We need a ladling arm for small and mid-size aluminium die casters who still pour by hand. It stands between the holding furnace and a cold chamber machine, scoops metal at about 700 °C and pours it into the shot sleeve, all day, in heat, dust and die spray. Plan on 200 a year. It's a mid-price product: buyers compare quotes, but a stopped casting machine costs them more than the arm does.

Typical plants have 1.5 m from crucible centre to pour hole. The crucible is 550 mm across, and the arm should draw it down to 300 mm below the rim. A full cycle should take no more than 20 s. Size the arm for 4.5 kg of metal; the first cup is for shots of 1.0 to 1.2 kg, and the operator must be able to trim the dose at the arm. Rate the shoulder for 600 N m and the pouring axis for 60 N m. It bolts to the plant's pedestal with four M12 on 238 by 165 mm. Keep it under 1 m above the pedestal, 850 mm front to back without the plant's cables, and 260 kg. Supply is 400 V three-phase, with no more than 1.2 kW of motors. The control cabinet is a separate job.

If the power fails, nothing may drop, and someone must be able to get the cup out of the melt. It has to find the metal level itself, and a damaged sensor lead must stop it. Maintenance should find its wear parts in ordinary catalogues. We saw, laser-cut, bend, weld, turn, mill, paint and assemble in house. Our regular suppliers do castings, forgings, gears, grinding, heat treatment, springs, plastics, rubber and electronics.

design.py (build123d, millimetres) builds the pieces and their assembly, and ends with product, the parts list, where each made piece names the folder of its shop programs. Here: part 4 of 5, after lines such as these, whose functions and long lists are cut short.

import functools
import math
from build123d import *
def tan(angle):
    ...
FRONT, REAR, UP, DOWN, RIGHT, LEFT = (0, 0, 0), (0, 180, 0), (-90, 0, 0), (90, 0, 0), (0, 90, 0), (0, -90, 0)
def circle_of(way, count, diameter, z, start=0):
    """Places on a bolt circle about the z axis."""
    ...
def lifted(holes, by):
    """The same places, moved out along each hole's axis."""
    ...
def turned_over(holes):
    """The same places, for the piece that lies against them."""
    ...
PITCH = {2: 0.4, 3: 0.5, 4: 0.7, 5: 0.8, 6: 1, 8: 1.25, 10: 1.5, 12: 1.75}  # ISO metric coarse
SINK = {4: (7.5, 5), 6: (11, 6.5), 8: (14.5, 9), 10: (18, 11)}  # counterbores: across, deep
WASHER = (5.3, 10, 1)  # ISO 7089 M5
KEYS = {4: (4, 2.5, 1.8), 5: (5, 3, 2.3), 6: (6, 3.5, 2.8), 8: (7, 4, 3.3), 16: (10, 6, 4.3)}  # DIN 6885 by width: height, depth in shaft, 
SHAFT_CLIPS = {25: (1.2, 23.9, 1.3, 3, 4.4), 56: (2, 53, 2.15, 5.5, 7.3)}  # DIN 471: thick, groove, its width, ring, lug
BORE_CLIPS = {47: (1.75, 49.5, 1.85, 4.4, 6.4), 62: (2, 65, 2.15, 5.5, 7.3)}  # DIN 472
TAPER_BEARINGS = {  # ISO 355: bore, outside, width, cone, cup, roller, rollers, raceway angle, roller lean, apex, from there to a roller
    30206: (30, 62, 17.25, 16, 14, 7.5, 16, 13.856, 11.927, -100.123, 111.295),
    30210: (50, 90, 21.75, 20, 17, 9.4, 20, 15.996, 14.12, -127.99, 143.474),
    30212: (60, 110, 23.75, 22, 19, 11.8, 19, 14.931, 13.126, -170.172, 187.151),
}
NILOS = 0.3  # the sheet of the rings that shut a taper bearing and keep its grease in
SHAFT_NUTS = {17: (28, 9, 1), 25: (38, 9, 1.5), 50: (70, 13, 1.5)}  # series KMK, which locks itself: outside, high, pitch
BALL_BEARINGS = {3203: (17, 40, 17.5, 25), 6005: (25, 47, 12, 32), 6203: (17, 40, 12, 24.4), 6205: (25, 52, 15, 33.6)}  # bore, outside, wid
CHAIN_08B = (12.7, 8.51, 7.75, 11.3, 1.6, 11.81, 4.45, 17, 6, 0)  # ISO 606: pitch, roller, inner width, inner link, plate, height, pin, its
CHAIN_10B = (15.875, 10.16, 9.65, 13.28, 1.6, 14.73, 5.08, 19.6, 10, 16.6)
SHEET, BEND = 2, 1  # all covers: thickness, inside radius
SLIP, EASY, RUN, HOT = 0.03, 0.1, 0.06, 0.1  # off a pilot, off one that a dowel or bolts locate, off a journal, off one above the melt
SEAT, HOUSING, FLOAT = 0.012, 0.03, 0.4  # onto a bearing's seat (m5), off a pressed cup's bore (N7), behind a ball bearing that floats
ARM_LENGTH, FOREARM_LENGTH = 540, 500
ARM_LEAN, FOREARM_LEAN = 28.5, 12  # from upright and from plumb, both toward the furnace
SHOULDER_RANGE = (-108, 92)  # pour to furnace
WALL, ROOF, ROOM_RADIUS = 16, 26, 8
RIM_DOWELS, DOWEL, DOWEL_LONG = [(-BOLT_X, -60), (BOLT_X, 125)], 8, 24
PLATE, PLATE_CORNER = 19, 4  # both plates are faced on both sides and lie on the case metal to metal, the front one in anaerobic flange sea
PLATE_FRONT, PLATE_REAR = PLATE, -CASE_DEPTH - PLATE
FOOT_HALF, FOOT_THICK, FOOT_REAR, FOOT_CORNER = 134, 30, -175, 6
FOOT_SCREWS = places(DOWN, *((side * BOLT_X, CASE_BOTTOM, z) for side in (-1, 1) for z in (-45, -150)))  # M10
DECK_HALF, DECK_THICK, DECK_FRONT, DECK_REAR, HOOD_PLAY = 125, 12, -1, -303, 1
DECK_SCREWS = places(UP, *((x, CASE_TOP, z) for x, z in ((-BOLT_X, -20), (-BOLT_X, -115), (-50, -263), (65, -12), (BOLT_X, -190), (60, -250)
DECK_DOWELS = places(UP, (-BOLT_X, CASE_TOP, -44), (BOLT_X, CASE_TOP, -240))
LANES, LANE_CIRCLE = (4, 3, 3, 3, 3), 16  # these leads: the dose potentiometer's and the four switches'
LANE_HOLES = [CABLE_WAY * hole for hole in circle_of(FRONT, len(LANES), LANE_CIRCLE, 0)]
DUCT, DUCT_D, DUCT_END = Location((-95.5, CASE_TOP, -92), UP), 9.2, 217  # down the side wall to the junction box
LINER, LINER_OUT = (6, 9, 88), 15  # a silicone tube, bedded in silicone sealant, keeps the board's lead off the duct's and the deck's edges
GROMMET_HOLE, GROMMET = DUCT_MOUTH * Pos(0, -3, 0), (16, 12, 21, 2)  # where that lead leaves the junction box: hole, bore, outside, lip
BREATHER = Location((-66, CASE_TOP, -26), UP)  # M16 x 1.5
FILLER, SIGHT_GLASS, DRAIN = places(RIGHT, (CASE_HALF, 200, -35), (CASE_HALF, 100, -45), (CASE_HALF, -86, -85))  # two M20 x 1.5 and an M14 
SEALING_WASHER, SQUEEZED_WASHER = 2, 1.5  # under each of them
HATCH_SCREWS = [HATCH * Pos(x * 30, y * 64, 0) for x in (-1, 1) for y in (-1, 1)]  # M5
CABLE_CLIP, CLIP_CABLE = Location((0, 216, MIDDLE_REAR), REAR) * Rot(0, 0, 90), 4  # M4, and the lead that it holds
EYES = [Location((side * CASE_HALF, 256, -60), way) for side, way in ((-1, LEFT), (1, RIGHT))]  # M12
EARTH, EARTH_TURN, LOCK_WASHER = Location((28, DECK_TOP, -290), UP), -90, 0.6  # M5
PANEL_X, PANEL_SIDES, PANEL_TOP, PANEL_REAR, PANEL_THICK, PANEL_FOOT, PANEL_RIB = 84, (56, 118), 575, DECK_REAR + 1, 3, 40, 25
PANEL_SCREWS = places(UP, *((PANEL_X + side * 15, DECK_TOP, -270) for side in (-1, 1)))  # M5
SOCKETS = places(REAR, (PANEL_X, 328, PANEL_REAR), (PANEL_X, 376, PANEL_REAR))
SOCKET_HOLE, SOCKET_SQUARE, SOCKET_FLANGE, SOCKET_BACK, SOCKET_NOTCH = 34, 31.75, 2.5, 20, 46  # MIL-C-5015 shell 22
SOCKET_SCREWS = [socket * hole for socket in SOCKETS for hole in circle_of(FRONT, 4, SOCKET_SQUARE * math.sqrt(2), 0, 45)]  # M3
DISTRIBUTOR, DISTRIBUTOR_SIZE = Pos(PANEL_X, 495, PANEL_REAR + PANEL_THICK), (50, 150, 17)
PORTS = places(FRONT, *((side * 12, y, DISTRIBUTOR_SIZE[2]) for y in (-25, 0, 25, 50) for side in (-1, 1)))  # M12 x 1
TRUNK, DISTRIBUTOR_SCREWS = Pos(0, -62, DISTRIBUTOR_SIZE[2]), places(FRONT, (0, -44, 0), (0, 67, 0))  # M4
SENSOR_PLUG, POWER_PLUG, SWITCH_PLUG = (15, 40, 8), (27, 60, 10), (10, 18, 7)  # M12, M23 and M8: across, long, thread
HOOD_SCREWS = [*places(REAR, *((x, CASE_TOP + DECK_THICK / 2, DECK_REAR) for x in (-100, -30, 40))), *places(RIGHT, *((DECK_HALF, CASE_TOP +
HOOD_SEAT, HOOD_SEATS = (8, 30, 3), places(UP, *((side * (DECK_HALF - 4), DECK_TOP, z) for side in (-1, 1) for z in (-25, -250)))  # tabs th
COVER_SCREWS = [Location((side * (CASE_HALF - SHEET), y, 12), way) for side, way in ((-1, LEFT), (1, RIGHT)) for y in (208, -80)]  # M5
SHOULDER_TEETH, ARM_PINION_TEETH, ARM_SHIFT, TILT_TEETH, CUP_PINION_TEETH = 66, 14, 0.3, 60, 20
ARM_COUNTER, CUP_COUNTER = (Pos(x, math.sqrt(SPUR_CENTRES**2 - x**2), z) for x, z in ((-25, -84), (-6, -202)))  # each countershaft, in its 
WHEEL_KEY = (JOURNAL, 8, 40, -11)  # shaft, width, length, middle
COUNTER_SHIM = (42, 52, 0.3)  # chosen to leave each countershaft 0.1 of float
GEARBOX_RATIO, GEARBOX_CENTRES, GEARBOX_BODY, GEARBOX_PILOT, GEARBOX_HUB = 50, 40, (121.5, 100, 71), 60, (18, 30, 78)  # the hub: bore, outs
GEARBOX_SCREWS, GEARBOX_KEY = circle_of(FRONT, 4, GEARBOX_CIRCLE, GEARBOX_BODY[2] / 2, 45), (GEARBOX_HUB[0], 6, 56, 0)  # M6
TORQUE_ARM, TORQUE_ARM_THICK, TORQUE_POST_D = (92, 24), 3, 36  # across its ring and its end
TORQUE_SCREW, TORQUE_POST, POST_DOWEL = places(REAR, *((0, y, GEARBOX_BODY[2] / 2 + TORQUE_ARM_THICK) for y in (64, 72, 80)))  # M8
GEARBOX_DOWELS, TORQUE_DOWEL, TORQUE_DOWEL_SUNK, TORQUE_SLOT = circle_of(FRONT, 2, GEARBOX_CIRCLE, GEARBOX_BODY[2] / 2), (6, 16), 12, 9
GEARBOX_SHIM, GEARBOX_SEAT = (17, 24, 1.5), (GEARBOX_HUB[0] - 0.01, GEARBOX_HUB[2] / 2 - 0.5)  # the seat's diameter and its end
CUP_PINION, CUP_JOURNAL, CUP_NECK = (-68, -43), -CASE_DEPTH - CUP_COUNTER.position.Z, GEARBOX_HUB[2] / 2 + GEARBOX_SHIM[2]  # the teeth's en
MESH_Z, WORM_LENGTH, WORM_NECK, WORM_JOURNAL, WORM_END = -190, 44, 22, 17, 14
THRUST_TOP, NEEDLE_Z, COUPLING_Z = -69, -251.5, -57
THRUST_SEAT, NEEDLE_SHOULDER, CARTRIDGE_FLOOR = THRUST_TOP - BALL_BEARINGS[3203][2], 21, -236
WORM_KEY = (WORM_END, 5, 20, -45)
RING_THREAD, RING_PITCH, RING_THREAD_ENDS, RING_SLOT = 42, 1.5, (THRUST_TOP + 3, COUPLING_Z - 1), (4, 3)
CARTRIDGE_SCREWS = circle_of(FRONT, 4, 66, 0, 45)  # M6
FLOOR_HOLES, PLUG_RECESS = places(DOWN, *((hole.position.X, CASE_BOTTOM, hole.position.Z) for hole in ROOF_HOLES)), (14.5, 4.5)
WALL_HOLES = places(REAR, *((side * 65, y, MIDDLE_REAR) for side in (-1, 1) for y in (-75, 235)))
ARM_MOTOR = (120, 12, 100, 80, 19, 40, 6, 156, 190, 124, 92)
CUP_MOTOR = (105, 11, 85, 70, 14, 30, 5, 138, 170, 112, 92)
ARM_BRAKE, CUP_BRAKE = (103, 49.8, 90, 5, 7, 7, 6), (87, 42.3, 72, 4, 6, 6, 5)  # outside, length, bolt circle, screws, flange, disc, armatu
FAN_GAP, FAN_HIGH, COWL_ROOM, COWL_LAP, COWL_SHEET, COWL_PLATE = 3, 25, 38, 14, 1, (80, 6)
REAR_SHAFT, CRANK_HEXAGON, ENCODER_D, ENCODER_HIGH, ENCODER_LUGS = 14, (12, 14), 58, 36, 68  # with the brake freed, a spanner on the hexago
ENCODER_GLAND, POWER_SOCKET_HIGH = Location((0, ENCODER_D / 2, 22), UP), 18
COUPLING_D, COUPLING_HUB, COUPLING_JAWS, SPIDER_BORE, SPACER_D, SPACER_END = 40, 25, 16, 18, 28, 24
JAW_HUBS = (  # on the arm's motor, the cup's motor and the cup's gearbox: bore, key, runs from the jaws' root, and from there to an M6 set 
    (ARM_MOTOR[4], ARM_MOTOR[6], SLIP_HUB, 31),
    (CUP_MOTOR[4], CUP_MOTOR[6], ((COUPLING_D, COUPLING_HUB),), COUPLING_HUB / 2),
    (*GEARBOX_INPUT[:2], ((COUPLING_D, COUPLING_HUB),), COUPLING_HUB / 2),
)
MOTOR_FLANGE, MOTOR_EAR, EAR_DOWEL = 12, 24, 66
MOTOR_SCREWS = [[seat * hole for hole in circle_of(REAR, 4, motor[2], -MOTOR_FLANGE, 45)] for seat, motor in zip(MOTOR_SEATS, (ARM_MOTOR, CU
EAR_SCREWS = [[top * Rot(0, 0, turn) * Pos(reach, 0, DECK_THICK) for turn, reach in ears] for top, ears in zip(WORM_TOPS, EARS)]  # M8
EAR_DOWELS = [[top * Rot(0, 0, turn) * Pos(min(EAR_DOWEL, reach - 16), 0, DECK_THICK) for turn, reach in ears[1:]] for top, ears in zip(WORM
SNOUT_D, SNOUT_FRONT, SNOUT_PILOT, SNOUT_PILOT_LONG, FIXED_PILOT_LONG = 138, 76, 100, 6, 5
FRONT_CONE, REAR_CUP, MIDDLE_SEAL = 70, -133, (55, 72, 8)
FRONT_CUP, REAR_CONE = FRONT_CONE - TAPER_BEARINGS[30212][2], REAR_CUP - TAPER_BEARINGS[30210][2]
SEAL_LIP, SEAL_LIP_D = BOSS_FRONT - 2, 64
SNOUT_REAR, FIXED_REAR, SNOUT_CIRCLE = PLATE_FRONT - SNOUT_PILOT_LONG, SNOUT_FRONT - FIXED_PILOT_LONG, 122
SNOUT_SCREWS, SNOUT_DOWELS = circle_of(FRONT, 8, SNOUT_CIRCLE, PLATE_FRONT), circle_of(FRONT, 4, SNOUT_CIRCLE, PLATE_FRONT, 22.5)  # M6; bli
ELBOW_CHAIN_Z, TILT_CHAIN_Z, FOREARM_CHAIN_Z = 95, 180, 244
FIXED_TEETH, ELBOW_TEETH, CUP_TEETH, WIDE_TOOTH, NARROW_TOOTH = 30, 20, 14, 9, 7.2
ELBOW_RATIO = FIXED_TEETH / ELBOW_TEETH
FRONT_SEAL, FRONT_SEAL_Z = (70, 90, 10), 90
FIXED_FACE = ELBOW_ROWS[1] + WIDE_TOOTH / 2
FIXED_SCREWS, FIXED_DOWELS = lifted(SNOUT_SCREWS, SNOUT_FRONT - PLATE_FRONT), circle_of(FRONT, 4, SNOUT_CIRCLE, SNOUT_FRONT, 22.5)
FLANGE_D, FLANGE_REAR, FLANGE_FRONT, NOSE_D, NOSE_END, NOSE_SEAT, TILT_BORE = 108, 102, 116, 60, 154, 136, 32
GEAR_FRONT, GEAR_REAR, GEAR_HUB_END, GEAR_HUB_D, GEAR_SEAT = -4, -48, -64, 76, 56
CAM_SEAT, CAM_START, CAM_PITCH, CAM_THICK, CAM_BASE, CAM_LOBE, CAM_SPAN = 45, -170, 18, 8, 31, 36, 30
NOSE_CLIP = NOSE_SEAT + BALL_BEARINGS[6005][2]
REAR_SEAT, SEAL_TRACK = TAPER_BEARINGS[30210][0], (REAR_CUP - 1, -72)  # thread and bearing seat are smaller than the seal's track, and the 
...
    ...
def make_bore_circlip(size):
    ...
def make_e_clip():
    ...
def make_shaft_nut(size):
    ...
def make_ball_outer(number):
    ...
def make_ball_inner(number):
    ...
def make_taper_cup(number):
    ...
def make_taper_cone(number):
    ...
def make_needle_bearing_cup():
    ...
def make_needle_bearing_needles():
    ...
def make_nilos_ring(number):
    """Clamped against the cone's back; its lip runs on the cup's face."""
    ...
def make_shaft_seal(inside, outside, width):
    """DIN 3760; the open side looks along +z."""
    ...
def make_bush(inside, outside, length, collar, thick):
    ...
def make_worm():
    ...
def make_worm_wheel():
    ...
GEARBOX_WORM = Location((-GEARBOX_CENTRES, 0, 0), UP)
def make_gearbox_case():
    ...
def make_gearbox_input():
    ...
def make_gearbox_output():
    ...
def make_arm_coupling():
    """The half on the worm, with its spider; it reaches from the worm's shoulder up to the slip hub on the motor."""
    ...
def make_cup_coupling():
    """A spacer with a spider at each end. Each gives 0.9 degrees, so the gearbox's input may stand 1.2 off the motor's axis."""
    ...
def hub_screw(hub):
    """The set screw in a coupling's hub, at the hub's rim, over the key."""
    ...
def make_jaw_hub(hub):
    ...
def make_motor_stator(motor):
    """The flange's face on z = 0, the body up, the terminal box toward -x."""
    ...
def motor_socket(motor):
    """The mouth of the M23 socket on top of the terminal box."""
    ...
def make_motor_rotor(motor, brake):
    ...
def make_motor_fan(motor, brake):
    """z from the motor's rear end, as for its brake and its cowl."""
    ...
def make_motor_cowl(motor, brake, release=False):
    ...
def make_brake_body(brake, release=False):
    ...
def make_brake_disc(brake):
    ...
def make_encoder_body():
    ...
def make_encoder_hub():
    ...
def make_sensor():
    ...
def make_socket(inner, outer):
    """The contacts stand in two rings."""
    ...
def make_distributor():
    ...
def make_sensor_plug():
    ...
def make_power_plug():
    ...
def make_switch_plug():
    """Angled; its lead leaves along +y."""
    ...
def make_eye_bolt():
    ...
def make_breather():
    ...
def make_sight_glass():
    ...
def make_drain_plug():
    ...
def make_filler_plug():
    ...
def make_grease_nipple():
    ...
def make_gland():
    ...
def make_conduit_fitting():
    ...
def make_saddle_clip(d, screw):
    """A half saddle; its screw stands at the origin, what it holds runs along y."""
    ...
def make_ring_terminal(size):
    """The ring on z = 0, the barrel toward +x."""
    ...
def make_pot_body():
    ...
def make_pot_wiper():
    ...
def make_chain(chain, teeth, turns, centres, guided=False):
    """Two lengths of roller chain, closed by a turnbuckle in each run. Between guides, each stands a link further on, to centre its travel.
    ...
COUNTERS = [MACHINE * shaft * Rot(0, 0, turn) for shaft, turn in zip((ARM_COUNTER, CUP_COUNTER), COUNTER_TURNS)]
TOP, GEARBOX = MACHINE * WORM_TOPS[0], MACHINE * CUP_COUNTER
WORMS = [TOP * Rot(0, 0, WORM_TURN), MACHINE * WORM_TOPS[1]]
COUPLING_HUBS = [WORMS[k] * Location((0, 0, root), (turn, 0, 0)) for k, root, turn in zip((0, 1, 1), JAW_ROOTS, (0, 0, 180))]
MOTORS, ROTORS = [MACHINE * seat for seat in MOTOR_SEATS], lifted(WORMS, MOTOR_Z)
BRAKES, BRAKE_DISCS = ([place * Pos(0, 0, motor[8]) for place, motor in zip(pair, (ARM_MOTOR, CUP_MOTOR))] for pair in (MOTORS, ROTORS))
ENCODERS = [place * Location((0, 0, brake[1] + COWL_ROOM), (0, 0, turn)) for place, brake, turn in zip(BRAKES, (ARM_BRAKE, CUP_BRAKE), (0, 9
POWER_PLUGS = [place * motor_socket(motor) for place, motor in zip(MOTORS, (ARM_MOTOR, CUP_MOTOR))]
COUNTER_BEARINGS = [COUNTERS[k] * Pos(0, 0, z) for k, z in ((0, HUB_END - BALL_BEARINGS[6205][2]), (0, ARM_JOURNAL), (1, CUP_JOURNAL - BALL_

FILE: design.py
TILT_BEARINGS = [MACHINE * Pos(0, 0, z) for z in (TILT_BEARING - BALL_BEARINGS[6005][2], NOSE_SEAT)]
FRONT_BEARING, REAR_BEARING = ARM * Pos(0, 0, FRONT_CUP), ARM * Location((0, 0, REAR_CUP), REAR)
ELBOW_BEARINGS = [ELBOW * Location((0, 0, ELBOW_REAR_CUP), REAR), ELBOW * Pos(0, 0, ELBOW_FRONT_CUP)]
CAM_TRIPS = (SHOULDER_RANGE[0] - CAM_SPAN / 2, 0, SHOULDER_RANGE[1] + CAM_SPAN / 2)  # pour limit, home, furnace limit
CAMS = [MACHINE * Rot(0, 0, trip) * Location((0, 0, CAM_START - k * CAM_PITCH), (180, 0, 0)) for k, trip in enumerate(CAM_TRIPS)]
SWITCHES = lifted(SENSORS, CAM_LOBE + SENSOR_GAP - SHELF_X)
SLEEVE_AT, ALONG_ARM, ALONG_FOREARM = ELBOW * Rot(0, 0, ARM_LEAN), ARM * Rot(0, 0, 90), FOREARM * Rot(0, 0, -90)
SETTING = MACHINE * LEAD_SCREW_AT
FITTING_HOLES = [MACHINE * BOX_FITTING, FOREARM * FITTING]
FITTINGS = lifted(FITTING_HOLES, SQUEEZED_WASHER)
PROBE_TERMINALS = [FOREARM * probe * screw * Rot(0, 0, turn) for probe in PROBES for screw, turn in zip(PROBE_SCREWS, (0, math.copysign(25, probe.position.Z - TUBE_MIDDLE)))]


def on(frame, holes, by=0):
    return [frame * hole for hole in lifted(holes, by)]


def point(frame, *at):
    return [round(v, 2) for v in (frame * Pos(*at)).position]


def way(frame, *toward):
    return [round(v, 4) + 0.0 for v in ((frame * Pos(*toward)).position - frame.position).normalized()]


def marks(body, frame, *points):
    """Points of a cable, each with its direction if it has one of its own."""
    return [[body, point(frame, *p[:3]), way(frame, *p[3:]) if p[3:] else None] for p in points]


def flowing(through):
    """Gives the free points of a cable the direction of the circle through their neighbours."""
    for before, mark, after in zip(through, through[1:], through[2:]):
        a, b = Vector(*mark[1]) - Vector(*before[1]), Vector(*after[1]) - Vector(*mark[1])
        mark[2] = mark[2] or [round(v, 4) for v in (a / a.length**2 + b / b.length**2).normalized()]
    return through


def laid(d, finish, *corners):
    """A cable in the gear case, laid straight between its corners and bent round them."""
    points, radius = [Vector(*corner) for corner in corners], 3.3 * d
    ways = [(b - a).normalized() for a, b in zip(points, points[1:])]
    through = [(*points[0], *ways[0])]
    for corner, before, after in zip(points[1:], ways, ways[1:]):
        reach = radius * tan(before.get_angle(after) / 2)
        through += [(*(corner - before * reach), *before), (*(corner + after * reach), *after)]
    return {"d": d, "finish": finish, "through": marks("frame", MACHINE, *through, (*points[-1], *ways[-1]))}


def copies(name, *numbers):
    """Copies of a piece by name: all up to one number, or those from one number to another."""
    first, last = numbers if len(numbers) > 1 else (1, *numbers)
    return [f"{name}-{k}" for k in range(first, last + 1)]


def named(*names):
    return [name if name[0] == "@" or name.rpartition("-")[2].isdigit() else f"{name}-1" for entry in names for name in ([entry] if isinstance(entry, str) else entry)]


def put(toward, travel, *names, **more):
    return {"put": named(*names), "from": toward, "travel": travel, **more}


def group(name, first, *later):
    return {"group": name, "steps": [{"put": named(first)}, *later]}


def made(material, finish, *names, **more):
    return {name: {"folder": name.lower().replace(" ", "_"), "material": material, "finish": finish, **more} for name in names}


def bought(what, material, finish, grams, *threads, **more):
    return {"bought": what, "material": material, "finish": finish, "grams": grams, **({"threads": list(threads)} if threads else {}), **more}


def thread(male, d, pitch, place, z0, z1):
    return {"male": male, "d": d, "pitch": pitch, "from": point(place, 0, 0, z0), "to": point(place, 0, 0, z1)}


def tapped(holes, size, depth):
    return [thread(False, size, PITCH[size], hole, 0, -depth) for hole in holes]


def hinge(name, parent, child, at, axis, **more):
    return {"name": name, "type": "hinge", "on": parent, "moves": child, "at": point(at, 0, 0, 0), "axis": axis, **more}


if __name__ == "__main__":
    cap, button, pan = functools.cache(make_cap_screw), functools.cache(make_button_screw), functools.cache(make_pan_screw)
    dowel, torque_dowel, washer, plug = make_dowel(), make_dowel(*TORQUE_DOWEL), make_ring(*WASHER), make_set_screw(10, 10)
    cam, hood_seat, cap_dowel = make_limit_cam(), make_hood_seat(), make_dowel(DOWEL, CAP_DOWEL_LONG)
    probe, tip, barrel, block_sleeve = make_probe_rod(), make_probe_tip(), make_probe_clamp(), make_block_sleeve()
    arm_clip, forearm_clip = make_saddle_clip(CONDUIT, 5), make_saddle_clip(CONDUIT, 4)
    elbow_cup, elbow_cone, elbow_nilos, elbow_clip = make_taper_cup(30206), make_taper_cone(30206), make_nilos_ring(30206), make_bore_circlip(62)
    counter_outer, counter_inner, tilt_outer, tilt_inner = make_ball_outer(6205), make_ball_inner(6205), make_ball_outer(6005), make_ball_inner(6005)
    encoder, encoder_hub, sensor, sensor_nut = make_encoder_body(), make_encoder_hub(), make_sensor(), make_nut(8, 13, 4)
    power_plug, sensor_plug, switch_plug = make_power_plug(), make_sensor_plug(), make_switch_plug()
    clinch_nut, e_clip, set_screw, sleeve_bush = make_clinch_nut(), make_e_clip(), make_set_screw(6, 8), make_bush(*SLEEVE_BUSH)
    eye, fitting, fitting_nut, terminal = make_eye_bolt(), make_conduit_fitting(), make_nut(FITTING_THREAD, 19, 2.8), make_ring_terminal(3)
    long_bolt, short_bolt, clamp_screw, clamp_nut, standoff = make_hex_bolt(6, 14), make_hex_bolt(6, 12), make_set_screw(6, 16), make_nut(6, 10, 5.2), make_ring(3, *STANDOFF)
    chain_guide, cup_bolt, tab_washer = make_chain_guide(), make_hex_bolt(8, 25), make_tab_washer()
    fitting_washer, counter_shim = make_ring(*FITTING_WASHER), make_ring(*COUNTER_SHIM)

    assembly = Compound(children=[
        MACHINE * make_gear_case(),  # Gear case-1
        *[place * plug for place in on(MACHINE, FLOOR_HOLES + WALL_HOLES, 10 - WALL)],  # Case plug
        MACHINE * make_foot(),  # Foot-1
        *[place * cap(10, 35) for place in on(MACHINE, FOOT_SCREWS, FOOT_THICK - SINK[10][1])],  # Foot screw
        MACHINE * make_front_plate(),  # Front plate-1
        MACHINE * make_rear_plate(),  # Rear plate-1
        *[place * cap(8, 35) for place in on(MACHINE, RIM_FRONT + RIM_REAR, PLATE)],  # Plate screw
        *[place * dowel for place in on(MACHINE, DOWELS_FRONT + DOWELS_REAR + DECK_DOWELS + SNOUT_DOWELS + FIXED_DOWELS, -DOWEL_LONG / 2) + on(ARM, HUB_DOWEL, -DOWEL_LONG / 2)],  # Dowel
        *[place * dowel for place in on(MACHINE, EAR_DOWELS[0] + EAR_DOWELS[1], -DOWEL_LONG / 2)],  # Motor dowel
        MACHINE * make_motor_deck(),  # Motor deck-1
        *[place * cap(8, 25) for place in on(MACHINE, DECK_SCREWS, DECK_THICK)],  # Deck screw
        MACHINE * make_cable_entry(),  # Cable entry-1
        MACHINE * make_hood_shell(),  # Hood shell-1
        MACHINE * make_hood_front(),  # Hood front-1
        MACHINE * make_hood_back(),  # Hood back-1
        *[place * hood_seat for place in on(MACHINE, HOOD_SEATS)],  # Hood seat

        *[place * button(5, 10) for place in on(MACHINE, HOOD_SCREWS, SHEET)],  # Hood screw
        MACHINE * make_front_cover(),  # Front cover-1
        *[place * washer for place in on(MACHINE, COVER_SCREWS, SHEET)],  # Front cover washer
        *[place * cap(5, 10) for place in on(MACHINE, COVER_SCREWS, SHEET + WASHER[2])],  # Cover screw
        *[place * eye for place in on(MACHINE, EYES)],  # Eye bolt
        MACHINE * BREATHER * make_breather(),  # Breather-1
        *[place * make_ring(20, 25, SEALING_WASHER) for place in on(MACHINE, [FILLER, SIGHT_GLASS])],  # Oil washer
        MACHINE * FILLER * Pos(0, 0, SQUEEZED_WASHER) * make_filler_plug(),  # Filler plug-1
        MACHINE * SIGHT_GLASS * Pos(0, 0, SQUEEZED_WASHER) * make_sight_glass(),  # Oil sight glass-1
        MACHINE * DRAIN * make_ring(14, 19, SEALING_WASHER),  # Drain washer-1
        MACHINE * DRAIN * Pos(0, 0, SQUEEZED_WASHER) * make_drain_plug(),  # Drain plug-1
        MACHINE * make_switch_cover(),  # Switch cover-1
        *[place * button(5, 10) for place in on(MACHINE, HATCH_SCREWS, SHEET)],  # Switch cover screw
        MACHINE * CABLE_CLIP * make_saddle_clip(CLIP_CABLE, 4),  # Cable clip-1
        MACHINE * CABLE_CLIP * Pos(0, 0, CLIP_THICK) * button(4, 6),  # Cable clip screw-1
        MACHINE * make_terminal_panel(),  # Terminal panel-1
        *[place * cap(5, 10) for place in on(MACHINE, PANEL_SCREWS, PANEL_THICK)],  # Panel screw
        MACHINE * SOCKETS[0] * make_socket(4, 10),  # Power socket-1
        MACHINE * SOCKETS[1] * make_socket(7, 12),  # Signal socket-1
        *[place * cap(3, 6) for place in on(MACHINE, SOCKET_SCREWS, SOCKET_FLANGE)],  # Socket screw
        MACHINE * DISTRIBUTOR * make_distributor(),  # Distributor-1
        *[place * cap(4, 20) for place in on(MACHINE * DISTRIBUTOR, DISTRIBUTOR_SCREWS, DISTRIBUTOR_SIZE[2])],  # Distributor screw
        *[place * sensor_plug for place in on(MACHINE * DISTRIBUTOR, PORTS)],  # Sensor plug
        MACHINE * EARTH * Rot(0, 0, EARTH_TURN) * make_ring_terminal(5),  # Earth terminal-1
        MACHINE * EARTH * Pos(0, 0, TERMINAL_THICK) * make_toothed_washer(),  # Earth washer-1
        MACHINE * EARTH * Pos(0, 0, TERMINAL_THICK + LOCK_WASHER) * cap(5, 10),  # Earth screw-1
        TOP * make_worm_cartridge(),  # Worm cartridge-1
        *[place * cap(6, 16) for place in on(TOP, CARTRIDGE_SCREWS, -SINK[6][1])],  # Cartridge screw
        WORMS[0] * make_worm(),  # Worm-1
        TOP * Pos(0, 0, NEEDLE_Z) * make_needle_bearing_cup(),  # Needle bearing cup-1
        TOP * Pos(0, 0, NEEDLE_Z) * make_needle_bearing_needles(),  # Needle bearing cage-1
        TOP * Pos(0, 0, THRUST_SEAT) * make_ball_outer(3203),  # Worm bearing outer-1
        TOP * Pos(0, 0, THRUST_SEAT) * make_ball_inner(3203),  # Worm bearing inner-1
        WORMS[0] * Pos(0, 0, THRUST_TOP) * make_shaft_nut(17),  # Worm nut-1
        TOP * make_thrust_ring(),  # Thrust ring-1
        WORMS[0] * key_seat(WORM_KEY) * make_key(WORM_KEY),  # Worm key-1
        WORMS[0] * make_arm_coupling(),  # Arm coupling-1
        WORMS[1] * make_cup_coupling(),  # Cup coupling-1
        COUPLING_HUBS[0] * make_jaw_hub(JAW_HUBS[0]),  # Arm motor hub-1
        COUPLING_HUBS[1] * make_jaw_hub(JAW_HUBS[1]),  # Cup motor hub-1
        COUPLING_HUBS[2] * make_jaw_hub(JAW_HUBS[2]),  # Gearbox hub-1
        *[place * hub_screw(hub) * Pos(0, 0, key_top(*hub[:2]) + 8 - COUPLING_D / 2) * set_screw for place, hub in zip(COUPLING_HUBS, JAW_HUBS)],  # Coupling screw
        MACHINE * make_arm_motor_flange(),  # Arm motor flange-1
        MACHINE * make_cup_motor_flange(),  # Cup motor flange-1
        *[place * cap(8, 20) for place in on(MACHINE, EAR_SCREWS[0] + EAR_SCREWS[1], MOTOR_FLANGE)],  # Flange screw
        *[place * cap(6, 16) for place in on(MACHINE, MOTOR_SCREWS[0] + MOTOR_SCREWS[1], -SINK[6][1])],  # Motor screw
        MOTORS[0] * make_motor_stator(ARM_MOTOR),  # Arm motor stator-1
        MOTORS[1] * make_motor_stator(CUP_MOTOR),  # Cup motor stator-1
        ROTORS[0] * make_motor_rotor(ARM_MOTOR, ARM_BRAKE),  # Arm motor rotor-1
        ROTORS[1] * make_motor_rotor(CUP_MOTOR, CUP_BRAKE),  # Cup motor rotor-1
        BRAKES[0] * make_brake_body(ARM_BRAKE, release=True),  # Arm brake body-1
        BRAKES[1] * make_brake_body(CUP_BRAKE),  # Cup brake body-1
        BRAKE_DISCS[0] * make_brake_disc(ARM_BRAKE),  # Arm brake disc-1
        BRAKE_DISCS[1] * make_brake_disc(CUP_BRAKE),  # Cup brake disc-1
        BRAKE_DISCS[0] * make_motor_fan(ARM_MOTOR, ARM_BRAKE),  # Arm motor fan-1
        BRAKE_DISCS[1] * make_motor_fan(CUP_MOTOR, CUP_BRAKE),  # Cup motor fan-1
        BRAKES[0] * make_motor_cowl(ARM_MOTOR, ARM_BRAKE, release=True),  # Arm motor cowl-1
        BRAKES[1] * make_motor_cowl(CUP_MOTOR, CUP_BRAKE),  # Cup motor cowl-1
        *[place * power_plug for place in POWER_PLUGS],  # Power plug
        *[place * encoder for place in ENCODERS],  # Encoder body
        *[place * encoder_hub for place in ENCODERS],  # Encoder hub
        *[place * cap(3, 6) for body in ENCODERS for place in on(body, circle_of(FRONT, 2, ENCODER_LUGS, 1))],  # Encoder screw
        COUNTERS[0] * make_arm_pinion(),  # Arm pinion-1
        COUNTERS[0] * make_worm_wheel(),  # Worm wheel-1
        COUNTERS[0] * key_seat(WHEEL_KEY) * make_key(WHEEL_KEY),  # Wheel key-1
        *[place * counter_shim for place in on(MACHINE, [FRONT_PLATE_SEAT, REAR_PLATE_SEATS[0]], -BALL_BEARINGS[6205][2] - FLOAT)],  # Pinion shim
        COUNTERS[1] * make_cup_pinion(),  # Cup pinion-1
        COUNTERS[1] * key_seat(GEARBOX_KEY) * make_key(GEARBOX_KEY),  # Gearbox key-1
        GEARBOX * make_gearbox_case(),  # Gearbox case-1
        GEARBOX * GEARBOX_WORM * make_gearbox_input(),  # Gearbox input-1
        COUNTERS[1] * make_gearbox_output(),  # Gearbox output-1
        GEARBOX * make_torque_arm(),  # Torque arm-1
        *[place * torque_dowel for place in on(GEARBOX, [*GEARBOX_DOWELS, POST_DOWEL], -TORQUE_DOWEL_SUNK)],  # Torque dowel
        *[place * cap(6, 12) for place in on(GEARBOX, GEARBOX_SCREWS, TORQUE_ARM_THICK)],  # Gearbox screw
        GEARBOX * TORQUE_SCREW * Pos(0, 0, TORQUE_ARM_THICK) * cap(8, 16),  # Torque screw-1
        GEARBOX * Pos(0, 0, GEARBOX_HUB[2] / 2) * make_ring(*GEARBOX_SHIM),  # Gearbox shim-1
        GEARBOX * Pos(0, 0, CUP_NECK) * make_ball_outer(6203),  # Gearbox bearing outer-1
        GEARBOX * Pos(0, 0, CUP_NECK) * make_ball_inner(6203),  # Gearbox bearing inner-1
        *[place * counter_outer for place in COUNTER_BEARINGS],  # Pinion bearing outer
        *[place * counter_inner for place in COUNTER_BEARINGS],  # Pinion bearing inner
        MACHINE * make_snout(),  # Snout-1
        MACHINE * Pos(0, 0, (SNOUT_REAR + PLATE_FRONT) / 2) * make_o_ring(97),  # Snout O-ring-1
        MACHINE * Pos(0, 0, (FIXED_REAR + SNOUT_FRONT) / 2) * make_o_ring(107),  # Sprocket O-ring-1
        MACHINE * make_fixed_sprocket(),  # Fixed sprocket-1
        *[place * cap(6, 100) for place in on(MACHINE, FIXED_SCREWS, FIXED_FACE - SNOUT_FRONT)],  # Snout screw
        MACHINE * Location((0, 0, FRONT_SEAL_Z), REAR) * make_shaft_seal(*FRONT_SEAL),  # Front seal-1
        MACHINE * Pos(0, 0, SEAL_LIP - MIDDLE_SEAL[2]) * make_shaft_seal(*MIDDLE_SEAL),  # Middle seal-1
        FRONT_BEARING * make_taper_cup(30212),  # Front bearing cup-1
        FRONT_BEARING * make_taper_cone(30212),  # Front bearing cone-1
        REAR_BEARING * make_taper_cup(30210),  # Rear bearing cup-1
        REAR_BEARING * make_taper_cone(30210),  # Rear bearing cone-1
        REAR_BEARING * make_nilos_ring(30210),  # Rear Nilos ring-1
        ARM * make_shoulder_shaft(),  # Shoulder shaft-1
        ARM * make_shoulder_gear(),  # Shoulder gear-1
        ARM * key_seat(GEAR_KEY) * make_key(GEAR_KEY),  # Gear key-1
        ARM * Pos(0, 0, GEAR_HUB_END - SHAFT_CLIPS[GEAR_SEAT][0]) * make_shaft_circlip(GEAR_SEAT),  # Gear circlip-1
        MACHINE * STOP * Pos(0, 0, -STOP_SUNK) * make_dowel(*STOP_PIN),  # Stop pin-1
        ARM * Location((0, 0, REAR_CONE - NILOS), REAR) * make_shaft_nut(REAR_SEAT),  # Bearing nut-1
        *[place * cam for place in CAMS],  # Limit cam
        *[place * CAM_SCREW * Pos(0, 0, CAM_SEAT / 2 + 8 - CAM_SCREW.position.X) * set_screw for place in CAMS],  # Limit cam screw
        MACHINE * make_switch_shelf(),  # Switch shelf-1
        *[place * cap(5, 12) for place in on(MACHINE, SHELF_SCREWS, SHELF_THICK)],  # Shelf screw
        *[place * sensor for place in on(MACHINE, SWITCHES)],  # Limit switch
        *[place * Rot(0, 0, 30) * sensor_nut for place in on(MACHINE, SENSORS)],  # Switch nut
        *[place * switch_plug for place in on(MACHINE, SWITCHES, SENSOR_LONG)],  # Switch plug
        MACHINE * make_tilt_shaft(),  # Tilt shaft-1
        MACHINE * make_tilt_gear(),  # Tilt gear-1
        MACHINE * key_seat(TILT_KEYS[0]) * make_key(TILT_KEYS[0]),  # Tilt gear key-1
        MACHINE * Pos(0, 0, TILT_CAM_Z) * make_tilt_cam(),  # Tilt cam-1
        MACHINE * Pos(0, 0, TILT_CAM_Z) * TILT_CAM_SCREW * Pos(0, 0, TILT_D / 2 + 10 - TILT_CAM_BASE) * make_set_screw(5, 10),  # Cam screw-1
        *[place * tilt_outer for place in TILT_BEARINGS],  # Tilt bearing outer
        *[place * tilt_inner for place in TILT_BEARINGS],  # Tilt bearing inner
        ARM * Pos(0, 0, NOSE_CLIP) * make_bore_circlip(47),  # Nose circlip-1
        MACHINE * make_tilt_sprocket(),  # Tilt sprocket-1
        MACHINE * key_seat(TILT_KEYS[1]) * make_key(TILT_KEYS[1]),  # Tilt sprocket key-1
        MACHINE * Pos(0, 0, TILT_HUB_END) * make_shaft_circlip(TILT_SEAT),  # Tilt circlip-1
        ARM * make_arm_body(),  # Arm body-1
        *[place * cap(10, 30) for place in on(ARM, HUB_SCREWS, HUB_FRONT - FLANGE_FRONT)],  # Hub screw
        ARM * make_counterweight(),  # Counterweight-1
        *[place * cap(12, 30) for place in on(ARM, WEIGHT_SCREWS, WEB_FRONT - WEB_REAR - SPOT_FACE[1])],  # Weight screw
        ARM * make_back_guard(),  # Back guard-1
        *[place * button(6, 12) for place in on(ARM, GUARD_SCREWS, SHEET)],  # Guard screw
        ARM * make_left_cover(),  # Left cover-1
        ARM * make_right_cover(),  # Right cover-1
        *[place * washer for place in on(ARM, SEAM_SCREWS + SIDE_SCREWS[1], SHEET)],  # Cover washer
        *[place * cap(5, 12) for place in on(ARM, SEAM_SCREWS, SHEET + WASHER[2])],  # Seam screw
        *[place * button(5, 12) for place in on(ARM, SIDE_SCREWS[1] + SIDE_SCREWS[-1], SHEET + CLIP_THICK)],  # Arm screw
        *[place * arm_clip for place in on(ARM, SIDE_SCREWS[-1], SHEET)],  # Arm clip
        ALONG_ARM * Pos(0, 0, ELBOW_CHAIN_Z) * make_chain(CHAIN_10B, (FIXED_TEETH, ELBOW_TEETH), (ARM_LEAN - 90, ARM_LEAN + FOREARM_LEAN - 90), ARM_LENGTH),  # Elbow chain-1
        ALONG_ARM * Pos(0, 0, TILT_CHAIN_Z) * make_chain(CHAIN_08B, (CUP_TEETH, CUP_TEETH), (ARM_LEAN - 90, ARM_LEAN - 90), ARM_LENGTH),  # Tilt chain-1
        *[place * elbow_cup for place in ELBOW_BEARINGS],  # Elbow bearing cup
        *[place * elbow_cone for place in ELBOW_BEARINGS],  # Elbow bearing cone
        *[place * elbow_nilos for place in ELBOW_BEARINGS],  # Elbow Nilos ring
        ARM * NIPPLE * make_grease_nipple(),  # Grease nipple-1
        *[ELBOW * Pos(0, 0, z) * elbow_clip for z in (ELBOW_REAR_CUP, ELBOW_FRONT_CUP - BORE_CLIPS[62][0])],  # Elbow circlip
        FOREARM * make_elbow_shaft(),  # Elbow shaft-1
        FOREARM * make_elbow_sprocket(),  # Elbow sprocket-1
        FOREARM * Pos(0, 0, ELBOW_NUT) * make_ring(*ELBOW_WASHER),  # Elbow washer-1
        FOREARM * Location((0, 0, ELBOW_NUT), REAR) * make_shaft_nut(25),  # Elbow nut-1
        *[place * long_bolt for place in on(FOREARM, CAP_BOLTS, CAP_FRONT - TUBE_FRONT)],  # Elbow bolt
        *[place * cap_dowel for place in on(FOREARM, CAP_DOWELS, CAP_DOWEL_SUNK - CAP_DOWEL_LONG)],  # Elbow dowel
        SLEEVE_AT * make_elbow_sleeve(),  # Elbow sleeve-1
        *[SLEEVE_AT * place * sleeve_bush for place in (Pos(0, 0, SLEEVE_REAR - SLEEVE_BUSH[4]), Location((0, 0, SLEEVE_FRONT + SLEEVE_BUSH[4]), REAR))],  # Sleeve bush
        FOREARM * make_dust_ring(),  # Dust ring-1
        *[place * cap(3, 35) for place in on(FOREARM, RING_SCREWS, RING_FRONT - RING_REAR)],  # Ring screw
        FOREARM * make_elbow_hub(),  # Elbow hub-1
        FOREARM * make_forearm_tube(),  # Forearm tube-1
        WRIST * make_wrist_hub(),  # Wrist hub-1
        ALONG_FOREARM * Pos(0, 0, FOREARM_CHAIN_Z) * make_chain(CHAIN_08B, (CUP_TEETH, CUP_TEETH), (90 - FOREARM_LEAN, 90 - FOREARM_LEAN), FOREARM_LENGTH, guided=True),  # Forearm chain-1
        *[place * chain_guide for place in on(FOREARM, GUIDES)],  # Chain guide
        *[place * button(5, 12) for place in on(FOREARM, GUIDE_SCREWS)],  # Guide screw
        FOREARM * make_inspection_plate(),  # Inspection plate-1
        *[place * pan(3, 6) for place in on(FOREARM, LID_SCREWS, SHEET)],  # Inspection screw
        *[place * Rot(0, 0, 180) * forearm_clip for place in on(FOREARM, FOREARM_CLIPS)],  # Forearm clip
        *[place * button(4, 5) for place in on(FOREARM, FOREARM_CLIPS, CLIP_THICK)],  # Clip screw
        FOREARM * make_conduit_bracket(),  # Conduit bracket-1
        *[place * button(4, 6) for place in on(FOREARM, BRACKET_SCREWS, SHEET)],  # Bracket screw
        *[place * fitting_washer for place in FITTING_HOLES],  # Fitting washer
        *[place * fitting for place in FITTINGS],  # Conduit fitting
        *[place * Location((0, 0, -SHEET), REAR) * fitting_nut for place in FITTING_HOLES],  # Fitting nut
        FOREARM * make_probe_pad(),  # Probe pad-1
        FOREARM * make_probe_block(),  # Probe block-1
        *[place * block_sleeve for place in on(FOREARM, BLOCK_HOLES, -BLOCK_SINK[1])],  # Block sleeve
        *[place * cap(4, 20) for place in on(FOREARM, BLOCK_HOLES, SLEEVE_COLLAR - BLOCK_SINK[1])],  # Block screw
        *[place * barrel for place in on(FOREARM, PROBE_CLAMPS)],  # Probe clamp
        *[place * probe for place in on(FOREARM, PROBES)],  # Probe rod
        *[place * tip for place in on(FOREARM, PROBES, PROBE_THREAD[1])],  # Probe tip
        *[place * clamp_screw for place in on(FOREARM, PROBE_CLAMPS, BLOCK_FACE - PROBES[0].position.X + PROBE_D / 2 + 16)],  # Probe clamp screw
        *[place * clamp_nut for place in on(FOREARM, PROBE_CLAMPS)],  # Probe clamp nut
        *[place * terminal for place in PROBE_TERMINALS],  # Probe terminal
        *[place * pan(3, 8) for place in lifted(PROBE_TERMINALS, TERMINAL_THICK)],  # Terminal screw
        WRIST * make_wrist_flange(),  # Wrist flange-1
        *[place * short_bolt for place in on(WRIST, WRIST_BOLTS, WRIST_FLANGE_FRONT - TUBE_FRONT)],  # Wrist bolt
        WRIST * Pos(0, 0, PILOT_Z - FRONT_BUSH[4]) * make_bush(*FRONT_BUSH),  # Front bush-1
        WRIST * make_wrist_cap(),  # Wrist cap-1
        *[place * button(4, 8) for place in on(WRIST, WRIST_CAP_SCREWS, WRIST_CAP_THICK)],  # Wrist cap screw
        WRIST * Location((0, 0, WRIST_CAP_FACE + REAR_BUSH[4]), REAR) * make_bush(*REAR_BUSH),  # Rear bush-1
        CUP * make_cup_shaft(),  # Cup shaft-1
        CUP * Rot(0, 0, CUP_KEY_ANGLE) * key_seat(CUP_KEY) * make_key(CUP_KEY),  # Holder key-1
        CUP * make_cup_holder(),  # Cup holder-1
        CUP * COLLAR_SCREW * Pos(0, 0, key_top(*CUP_KEY[:2]) + 10 - COLLAR_D / 2) * cap(6, 10),  # Holder screw-1
        CUP * HOLDER_PIN * make_spring_pin(*HOLDER_PIN_SIZE),  # Holder pin-1
        CUP * make_cup(),  # Cup-1

        *[place * tab_washer for place in on(CUP, HOLDER_HOLES)],  # Tab washer
        *[place * Rot(0, 0, 30) * cup_bolt for place in on(CUP, HOLDER_HOLES, TAB_WASHER[2])],  # Cup screw
        MACHINE * make_box_base(),  # Box base-1
        MACHINE * GROMMET_HOLE * make_grommet(),  # Box grommet-1
        MACHINE * DUCT * Pos(0, 0, LINER_OUT - LINER[2]) * make_ring(*LINER),  # Duct liner-1
        *[place * button(5, 10) for place in on(MACHINE, BOX_SCREWS, SHEET)],  # Box screw
        MACHINE * BOARD * make_probe_board(),  # Probe board-1
        *[place * standoff for place in on(MACHINE, BOARD_SCREWS, -STANDOFF[1])],  # Board standoff
        *[place * pan(3, 6) for place in on(MACHINE, BOARD_SCREWS, BOARD_THICK)],  # Board screw
        MACHINE * make_box_cover(),  # Box cover-1
        *[place * clinch_nut for place in on(MACHINE, turned_over(BOX_LID_SCREWS), SHEET)],  # Box nut
        *[place * pan(4, 6) for place in on(MACHINE, BOX_LID_SCREWS, SHEET)],  # Box cover screw
        MACHINE * make_type_plate(),  # Type plate-1
        *[place * pan(2, 3) for place in on(MACHINE, LABEL_SCREWS, LABEL_THICK) + on(MACHINE, SCALE_SCREWS, SCALE_THICK)],  # Label screw
        MACHINE * make_setter_bracket(),  # Setter bracket-1
        *[place * button(5, 10) for place in on(MACHINE, SETTER_SCREWS, SHEET)],  # Setter screw
        MACHINE * make_scale_plate(),  # Scale plate-1
        SETTING * make_dose_screw(),  # Dose screw-1
        SETTING * make_dose_knob(),  # Dose knob-1
        SETTING * KNOB_SCREW * Pos(0, 0, (8 - RUN) / 2 + 16 - KNOB_SCREW.position.Y) * make_set_screw(4, 16),  # Knob screw-1
        SETTING * Pos(0, 0, -0.5) * make_ring(8.4, 16, 0.5),  # Wave washer-1
        *[SETTING * Pos(0, 0, z) * e_clip for z in DOSE_STOPS],  # E clip
        MACHINE * make_dose_slider(),  # Dose slider-1
        MACHINE * make_pointer(),  # Pointer-1
        *[place * pan(3, 5) for place in on(MACHINE, POINTER_SCREWS, POINTER_THICK)],  # Pointer screw
        MACHINE * POT * make_pot_body(),  # Dose pot body-1
        MACHINE * POT * Pos(-TICK_SPAN / 2, 0, 0) * make_pot_wiper(),  # Dose pot wiper-1
        *[place * pan(3, 6) for place in on(MACHINE, POT_SCREWS)],  # Pot screw
        MACHINE * POT_LEAD * make_cable_bush(),  # Cable bush-1
        MACHINE * DOSE_GLAND * make_gland(),  # Dose gland-1
    ])

    CREAM, RED, HERE = "#e9e8d6 paint", "#c8140f paint", Location()
    FORE, BACK, ABOVE, BELOW, TO_RIGHT, TO_LEFT = [0, -1, 0], [0, 1, 0], [0, 0, 1], [0, 0, -1], [1, 0, 0], [-1, 0, 0]
    ARM_RIGHT, ARM_LEFT, FOREARM_LEFT, FOREARM_UP, FOREARM_DOWN = way(ARM, 1, 0, 0), way(ARM, -1, 0, 0), way(FOREARM, -1, 0, 0), way(FOREARM, 0, 1, 0), way(FOREARM, 0, -1, 0)
    ARM_RATIO, CUP_RATIO = SHOULDER_TEETH / ARM_PINION_TEETH, TILT_TEETH / CUP_PINION_TEETH
    SEALED_GEARBOX = f"worm gearbox size 40, {GEARBOX_RATIO}:1, sealed and oil-filled for life, hollow shaft 18 with slip clutch set to 40 N m, two dowel holes 6 H7 in its flange"
    SWAY = ELBOW_RATIO - 1  # what the forearm turns back for each degree of the shoulder
    GEAR_DRAWN_BACK, TO_PINION = BALL_BEARINGS[6205][2] + 1, way(MACHINE, ARM_COUNTER.position.X, ARM_COUNTER.position.Y, 0)
    DOSE_TURNS = 360 * TICK_SPAN / PITCH[8]

    def taper(number, name, cup, cone):
        what = f"tapered roller bearing {number}, {TAPER_BEARINGS[number][0]} x {TAPER_BEARINGS[number][1]} x {TAPER_BEARINGS[number][2]}"
        return {f"{name} cup": bought(what, "bearing steel 100Cr6", "steel", cup), f"{name} cone": bought(what, "bearing steel 100Cr6", "steel", cone)}

    def parallel_key(size):
        return bought(f"parallel key DIN6885 A {size[1]} x {KEYS[size[1]][0]} x {size[2]}, steel C45", "steel C45", "bright steel", round(0.0072 * size[1] * KEYS[size[1]][0] * size[2], 1))

    def circlip(size, grams):
        kind, (thick, groove, wide, *_) = ("shaft circlip DIN 471", SHAFT_CLIPS[size]) if size in SHAFT_CLIPS else ("bore circlip DIN 472", BORE_CLIPS[size])
        return bought(f"{kind} {size} x {thick}, groove {groove} x {wide}", "spring steel", "blackened spring steel", grams, flexible=True)

    def seal(size, grams):
        return bought("rotary shaft seal {} x {} x {}, type A, FKM".format(*size), "rubber FKM", "black rubber", grams)

    def shaft_nut(size, grams):
        _, high, pitch = SHAFT_NUTS[size]
        return bought(f"self-locking bearing nut KMK {3 if size == 17 else size // 5}, M{size}x{pitch}", "steel", "blackened steel", grams, thread(False, size, pitch, HERE, 0, high))

    def bush(size, grams):
        return bought("flanged bush {} x {} x {}, wrapped bronze with graphite pockets, dry running".format(*size), "phosphor bronze", "bronze", grams)

    def motor_unit(name, what, motor, brake, grams):
        holes = [*tapped(circle_of(REAR, 4, motor[2], 0, 45), 6, motor[1] + 1), thread(True, 23, 1, motor_socket(motor), -POWER_PLUG[2] - 2, 0)]
        what += ", 230/400 V, inverter duty, fan-cooled, with thermistors and an M23 socket"
        return {
            f"{name} motor stator": bought(what, "aluminium", "grey paint", grams[0], *holes),
            f"{name} motor rotor": bought(what, "steel C45", "steel", grams[1]),
            f"{name} brake body": bought(what, "mild steel S235", "zinc steel", grams[2]),
            f"{name} brake disc": bought(what, "steel hub, aluminium disc with linings", "blackened steel", grams[3]),
            f"{name} motor fan": bought(what, "PA6-GF30", "black plastic", grams[4]),
            f"{name} motor cowl": bought(what, "steel DC01", "grey paint", grams[5], *tapped(circle_of(FRONT, 4, ENCODER_LUGS, brake[1] + COWL_ROOM), 3, COWL_PLATE[1])),
        }

    def jaw_hub(what, hub, material, grams):
        return bought(f"{what}, bore {hub[0]} with keyway", material, material, grams, *tapped([hub_screw(hub)], 6, COUPLING_D / 2 - key_top(*hub[:2])))

    def screws(standard, *names, finish="zinc steel"):
        return {name: {"bought": standard, "finish": finish} for name in names}

    def keyed(shaft, out, lift, along, travel, name):
        """A key goes along its shaft, then down into its keyway."""
        return {"put": named(name), "path": [[lift * v for v in way(shaft, *out)], [travel * v for v in along]]}

    def through_opening(place, name):
        """A piece goes in at the middle of the forearm's opening, along the tube, and aside to its place."""
        x, y, _ = place.position
        return {"put": named(name), "path": [[x * v for v in FOREARM_LEFT], [(LID_Y - y) * v for v in FOREARM_UP], [TUBE_THICK * v for v in FORE]]}

    def bearing(name, k=1):
        return [f"{name} bearing {ring}-{k}" for ring in ("outer", "inner")]

    def motor_steps(k, name):
        """A motor is built up on the bench, and goes on from above by itself."""
        return [
            group(
                f"motor {k}",
                [f"{name} {part}" for part in ("motor stator", "motor rotor", "brake body", "brake disc", "motor fan", "motor cowl")],
                put(BELOW, 45, f"{name} motor hub"),
                put(way(WORMS[k - 1], 1, 0, 0), 12, f"Coupling screw-{k}"),
                put(BELOW, 60, f"{name} motor flange"),
                put(BELOW, 30, copies("Motor screw", 4 * k - 3, 4 * k)),
                put(ABOVE, 60, f"Encoder body-{k}", f"Encoder hub-{k}"),
                put(ABOVE, 45, copies("Encoder screw", 2 * k - 1, 2 * k)),
            ),
            put(ABOVE, 80, f"@motor {k}"),
            put(ABOVE, 30, copies("Flange screw", 3 * k - 2, 3 * k)),
        ]

    def rotor(k, name):
        return named(*(f"{name} {part}" for part in ("coupling", "motor hub", "motor rotor", "brake disc", "motor fan")), f"Coupling screw-{k}", f"Encoder hub-{k}")

    def pose(shoulder, tilt, seconds):
        return {"move": {"shoulder": shoulder, "cup tilt": tilt + SWAY * shoulder}, "seconds": seconds}

    def to_port(d, finish, port, z, *corners):
        """A lead along its corners, then up or down before the distributor, at z, and into its plug."""
        x, y, mouth = (DISTRIBUTOR * PORTS[port] * Pos(0, 0, SENSOR_PLUG[1])).position
        return laid(d, finish, *corners, (x, y, z), (x, y, mouth))

    def from_case(lane, port, z, *corners):
        """A lead that leaves the case through its lane of the cable entry."""
        x, _, depth = LANE_HOLES[lane].position
        return to_port(LANES[lane], BLACK, port, z, *corners, (x, 245, depth), (x, 315, depth), (PANEL_X + PORTS[port].position.X, 355, z))

    def motor_lead(k, over, z, dy):
        """From a motor's plug over to the hood's side, down, and into the back of the power socket."""
        x, y, depth = (MACHINE.inverse() * POWER_PLUGS[k] * Pos(0, 0, POWER_PLUG[1] - POWER_PLUG[2])).position
        return laid(9, BLACK, (x, y, depth), (x, over, depth), (113, over, z), (113, POWER.Y + dy, z), (POWER.X + 8, POWER.Y + dy, -262), (POWER.X + 8, POWER.Y + dy, POWER.Z))

    BLACK, GREY, WIRE_X, (DUCT_X, _, DUCT_Z) = "black rubber", "grey rubber", BOARD.position.X - 6, DUCT.position
    POWER, SIGNAL = (place.position for place in lifted(SOCKETS, -SOCKET_BACK))
    TRUNK_END, CLIPPED = (DISTRIBUTOR * TRUNK * Pos(0, 0, 5)).position, (CABLE_CLIP * Pos(-CLIP_REACH, 0, CLIP_CABLE / 2)).position
    SWITCH_LEADS = [(place * Pos(0, SWITCH_PLUG[1], SWITCH_PLUG[0] / 2)).position for place in lifted(SWITCHES, SENSOR_LONG)]
    ARM_ENCODER, CUP_ENCODER = ((MACHINE.inverse() * place * ENCODER_GLAND * Pos(0, 0, 8)).position for place in ENCODERS)
    conduit = flowing([
        *marks("frame", FITTINGS[0], (0, 0, 4, 0, 0, 1), (0, 0, FITTING_HIGH + 4, 0, 0, 1)),
        # The hanging loop is 700 long
        *marks("frame", MACHINE, (-142, -108, -68), (-167, -146, -56), (-192, -179, -16), (-222, -200, 52)),
        *marks("arm", ARM, (-121, -293, 130), (-152, -269, 202), (-171, -218, 226), (-163, -136, 197), (-138, -68, 154)),
        *[mark for place in on(ARM, SIDE_SCREWS[-1], SHEET) for mark in marks("arm", place, (-CLIP_REACH, 0, CONDUIT / 2, 0, 1, 0))],
        *marks("arm", ARM, (-67, 585, 129), (-38, 620, 129), (5, 633, 127), (60, 627, 127), (112, 601, 135), (138, 576, 168)),
        *marks("forearm", FOREARM, (118, -50, 208), (92, -10, 235), (55, 35, 251), (8, 55, 254), (-35, 39, 254)),
        *[mark for place in on(FOREARM, FOREARM_CLIPS) for mark in marks("forearm", place, (CLIP_REACH, 0, CONDUIT / 2, 0, -1, 0))],
        *marks("forearm", FITTINGS[1], (0, 0, FITTING_HIGH + 4, 0, 0, -1), (0, 0, 4, 0, 0, -1)),
    ])

    product = {
        "name": "Die casting ladler",
        "yearly": 200,
        "pieces": {
            **made("cast iron", CREAM, "Gear case", "Arm body", "Counterweight"),
            **made("ductile iron", RED, "Cup"),
            **made("mild steel S235", CREAM, "Foot", "Front plate", "Rear plate", "Motor deck", "Arm motor flange", "Cup motor flange", "Hood seat", "Snout", "Elbow hub", "Wrist hub", "Forearm tube", "Wrist flange", "Wrist cap", "Probe pad"),
            **made("steel DC01", CREAM, "Hood shell", "Hood front", "Hood back", "Front cover", "Left cover", "Right cover", "Back guard", "Inspection plate", "Conduit bracket", "Box base", "Box cover", "Setter bracket", "Switch cover"),
            **made("steel DC01", "zinc steel", "Switch shelf", threads=[thread(False, 8, 1, hole, 0, -SHELF_THICK) for hole in SENSORS]),
            **made("steel DC01", "zinc steel", "Terminal panel", "Torque arm"),
            **made("steel DC01", RED, "Pointer"),
            **made("rubber NBR", "black rubber", "Cable entry"),
            **made("case-hardening steel 16MnCr5", "steel", "Arm pinion", "Cup pinion", "Shoulder gear"),
            **made("alloy steel 42CrMo4", "steel", "Shoulder shaft", threads=[thread(True, REAR_SEAT, SHAFT_NUTS[REAR_SEAT][2], HERE, CAM_START, REAR_CONE)]),
            **made("alloy steel 42CrMo4", CREAM, "Elbow shaft"),
            **made("steel C45", "steel", "Tilt gear", "Tilt shaft", "Fixed sprocket", "Elbow sprocket", "Tilt sprocket", "Elbow sleeve", "Chain guide"),
            **made("steel C45", "steel", "Worm cartridge", threads=[thread(False, RING_THREAD, RING_PITCH, HERE, *RING_THREAD_ENDS)]),
            **made("steel C45", "steel", "Thrust ring", threads=[thread(True, RING_THREAD, RING_PITCH, HERE, *RING_THREAD_ENDS)]),
            **made("steel C45", RED, "Cup holder"),
            **made("stainless steel 420", RED, "Cup shaft"),
            **made("mild steel S235", "blackened steel", "Limit cam", "Tilt cam"),
            **made("phenolic laminate", "black plastic", "Dust ring"),
            **made("PTFE", "white plastic", "Probe block"),
            **made("stainless steel 304", "stainless steel", "Probe rod", threads=[thread(True, PROBE_D, 1, HERE, *PROBE_THREAD)]),
            **made("stainless steel 304", "stainless steel", "Probe tip", threads=tapped([HERE], PROBE_D, TIP_THREAD)),
            **made("stainless steel 303", "stainless steel", "Probe clamp", "Block sleeve"),
            **made("stainless steel 303", "stainless steel", "Dose screw", threads=[thread(True, 8, PITCH[8], HERE, *DOSE_THREAD)]),
            **made("brass C360", "brass", "Dose slider", threads=tapped([SLIDER_NUT], 8, SLIDER_LONG - NUT_RELIEF[1])),
            **made("aluminium 6061-T6", "#2a2622 paint", "Dose knob"),
            **made("aluminium 5052-H32", "#6f9c9f paint", "Scale plate"),
            **made("aluminium 5052-H32", "#bcd5dc paint", "Type plate"),
            **made("FR4", "green", "Probe board"),
            **motor_unit("Arm", "IEC brake motor 80 B14, 0.75 kW, 1400 rpm, spring-applied brake 8 N m 24 V with hand release, hexagon on its second shaft end", ARM_MOTOR, ARM_BRAKE, (8600, 750, 1790, 150, 60, 450)),
            **motor_unit("Cup", "IEC brake motor 71 B14, 0.37 kW, 1370 rpm, spring-applied brake 4 N m 24 V, hexagon on its second shaft end", CUP_MOTOR, CUP_BRAKE, (5600, 400, 1050, 100, 45, 350)),
            "Arm coupling": bought(f"jaw coupling half {COUPLING_D} with its spider, bore {WORM_END} with keyway", "aluminium", "aluminium", 100),
            "Arm motor hub": jaw_hub(f"friction slip hub with jaws for coupling {COUPLING_D}, set to 6 N m", JAW_HUBS[0], "steel", 400),
            "Cup coupling": bought(f"spacer of a double-cardanic jaw coupling {COUPLING_D}, with its two spiders", "aluminium", "aluminium", 160),
            "Cup motor hub": jaw_hub(f"jaw coupling hub {COUPLING_D}", JAW_HUBS[1], "aluminium", 70),
            "Gearbox hub": jaw_hub(f"jaw coupling hub {COUPLING_D}", JAW_HUBS[2], "aluminium", 75),
            # Worm and wheel come from a gear maker as a matched set, with the shaft's ends to drawing
            "Worm": bought("worm, module 2, one start, case-hardened, flanks and journals ground", "case-hardening steel 16MnCr5", "steel", 620, thread(True, WORM_JOURNAL, SHAFT_NUTS[WORM_JOURNAL][2], HERE, THRUST_TOP, COUPLING_Z)),
            "Worm wheel": bought("throated worm wheel, module 2, 56 teeth, centrifugally cast CuSn12Ni, hobbed to its worm", "phosphor bronze", "bronze", 2030),
            "Gearbox case": bought(SEALED_GEARBOX, "aluminium", "grey paint", 1300, *tapped(GEARBOX_SCREWS, 6, 12)),
            "Gearbox input": bought(SEALED_GEARBOX, "case-hardening steel 16MnCr5", "steel", 250),
            "Gearbox output": bought(SEALED_GEARBOX, "steel hub, bronze wheel", "steel", 750),
            "Encoder body": bought("hollow-shaft encoder 58 mm, 1024 pulses, 24 V, bore 14 with clamp ring", "aluminium", "black paint", 230),
            "Encoder hub": bought("hollow-shaft encoder 58 mm, 1024 pulses, 24 V, bore 14 with clamp ring", "stainless steel 304", "steel", 40),
            **taper(30212, "Front bearing", 290, 590),
            **taper(30210, "Rear bearing", 178, 362),
            **taper(30206, "Elbow bearing", 76, 154),
            # The ball bearings in the dry room and in the shoulder's nose are sealed and greased for life
            **{f"{name} bearing {ring}": {"bought": f"BEARING {number}"} for name, number in (("Pinion", 6205), ("Gearbox", 6203), ("Tilt", 6005)) for ring in ("outer", "inner")},
            **{f"Worm bearing {ring}": bought("double-row angular contact ball bearing 3203-2RS, sealed, 17 x 40 x 17.5", "bearing steel 100Cr6", "steel", grams) for ring, grams in (("outer", 68), ("inner", 28))},
            **{f"Needle bearing {part}": bought("drawn cup needle bearing HK1612, 16 x 22 x 12", "bearing steel 100Cr6", "steel", grams) for part, grams in (("cup", 6.6), ("cage", 5.4))},
            "Rear Nilos ring": bought("Nilos sealing ring 30210 AV", "steel DC01", "zinc steel", 12),
            "Elbow Nilos ring": bought("Nilos sealing ring 30206 AV", "steel DC01", "zinc steel", 6),
            "Grease nipple": bought("grease nipple M6, DIN 71412 A, straight", "free-cutting steel 11SMnPb30", "zinc steel", 3.1, thread(True, 6, 1, HERE, -5.5, 0)),
            "Front seal": seal(FRONT_SEAL, 55),
            "Middle seal": seal(MIDDLE_SEAL, 30),
            "Snout O-ring": {"bought": "ORING 97x1.5"},
            "Sprocket O-ring": {"bought": "ORING 107x1.5"},
            "Oil washer": bought("flat sealing washer 20 x 25 x 2, NBR", "rubber NBR", "black rubber", 0.5),
            "Fitting washer": bought("flat sealing washer 16 x 23 x 2, FKM", "rubber FKM", "black rubber", 0.8),
            "Drain washer": bought("flat sealing washer 14 x 19 x 2, NBR", "rubber NBR", "black rubber", 0.4),
            "Sleeve bush": bush(SLEEVE_BUSH, 36),
            "Front bush": bush(FRONT_BUSH, 27),
            "Rear bush": bush(REAR_BUSH, 14),
            "Bearing nut": shaft_nut(REAR_SEAT, 165),
            "Worm nut": shaft_nut(WORM_JOURNAL, 23),
            "Elbow nut": shaft_nut(25, 34),
            "Elbow washer": bought("plain washer ISO 7092 24, 25 x 39 x 4, 300 HV", "steel C45", "zinc steel", 22),
            "Elbow dowel": bought("hardened dowel pin ISO 8734 8 x 14", "bearing steel 100Cr6", "steel", 5.4),
            "Stop pin": bought("hardened dowel pin ISO 8734 20 x 60", "bearing steel 100Cr6", "steel", 147),
            "Holder pin": bought("slotted spring pin ISO 8752 4 x 28, heavy, stainless", "stainless spring steel 301", "stainless steel", 1.7),
            "Tab washer": bought("tab washer with two tabs DIN 463 8.4, stainless", "stainless steel 304", "stainless steel", 1.7, set=True),
            "Nose circlip": circlip(47, 6.5),
            "Elbow circlip": circlip(62, 12),
            "Gear circlip": circlip(GEAR_SEAT, 12),
            "Tilt circlip": circlip(TILT_SEAT, 1.9),
            "Pinion shim": bought("shim ring DIN 988 42 x 52 x 0.3", "spring steel", "steel", 1.7),
            "Gearbox shim": bought("support ring DIN 988 S 17 x 24 x 1.5", "spring steel", "steel", 2.6),
            **{name: parallel_key(size) for name, size in (("Worm key", WORM_KEY), ("Wheel key", WHEEL_KEY), ("Gear key", GEAR_KEY), ("Gearbox key", GEARBOX_KEY), ("Tilt gear key", TILT_KEYS[0]), ("Tilt sprocket key", TILT_KEYS[1]), ("Holder key", CUP_KEY))},
            "Elbow chain": bought("roller chain 10B-2, duplex, two lengths with M10 turnbuckles of class 10.9", "steel", "steel", 2700),
            "Tilt chain": bought("roller chain 08B-1, simplex, two lengths with M6 turnbuckles, 540 centres", "steel", "steel", 850),
            "Forearm chain": bought("roller chain 08B-1, simplex, two lengths with M6 turnbuckles, 500 centres", "steel", "steel", 790),
            "Limit switch": bought("inductive proximity switch M8x1 with plug end, 24 V PNP, normally closed, 2 mm", "brass", "nickel", 15, thread(True, 8, 1, HERE, 4, SENSOR_LONG)),
            "Power socket": bought("panel connector MIL-C-5015 MS3102 22-19P, 14 pins, keyed, 500 V, 13 A, its back potted", "aluminium", "#4b5040 paint", 80),
            "Signal socket": bought("panel connector MIL-C-5015 MS3102 22-14P, 19 pins, keyed, 500 V, 13 A, its back potted", "aluminium", "#4b5040 paint", 80),
            "Distributor": bought("passive sensor distributor, 8 ports M12 with two signals each, 24 V 4 A, IP67, with trunk cable", "PBT-GF30", "black plastic", 190, *[thread(False, 12, 1, port, 0, -SENSOR_PLUG[2] - 2) for port in PORTS]),
            "Sensor plug": bought("straight cable plug M12, 4 pins, A-coded, IP67", "PA6", "black plastic", 12, thread(True, 12, 1, HERE, -SENSOR_PLUG[2], 0)),
            "Switch plug": bought("angled cable plug M8, 3 pins, keyed, with coupling nut, IP67", "TPU", "black plastic", 3, thread(False, 8, 1, HERE, -SWITCH_PLUG[2], 0)),
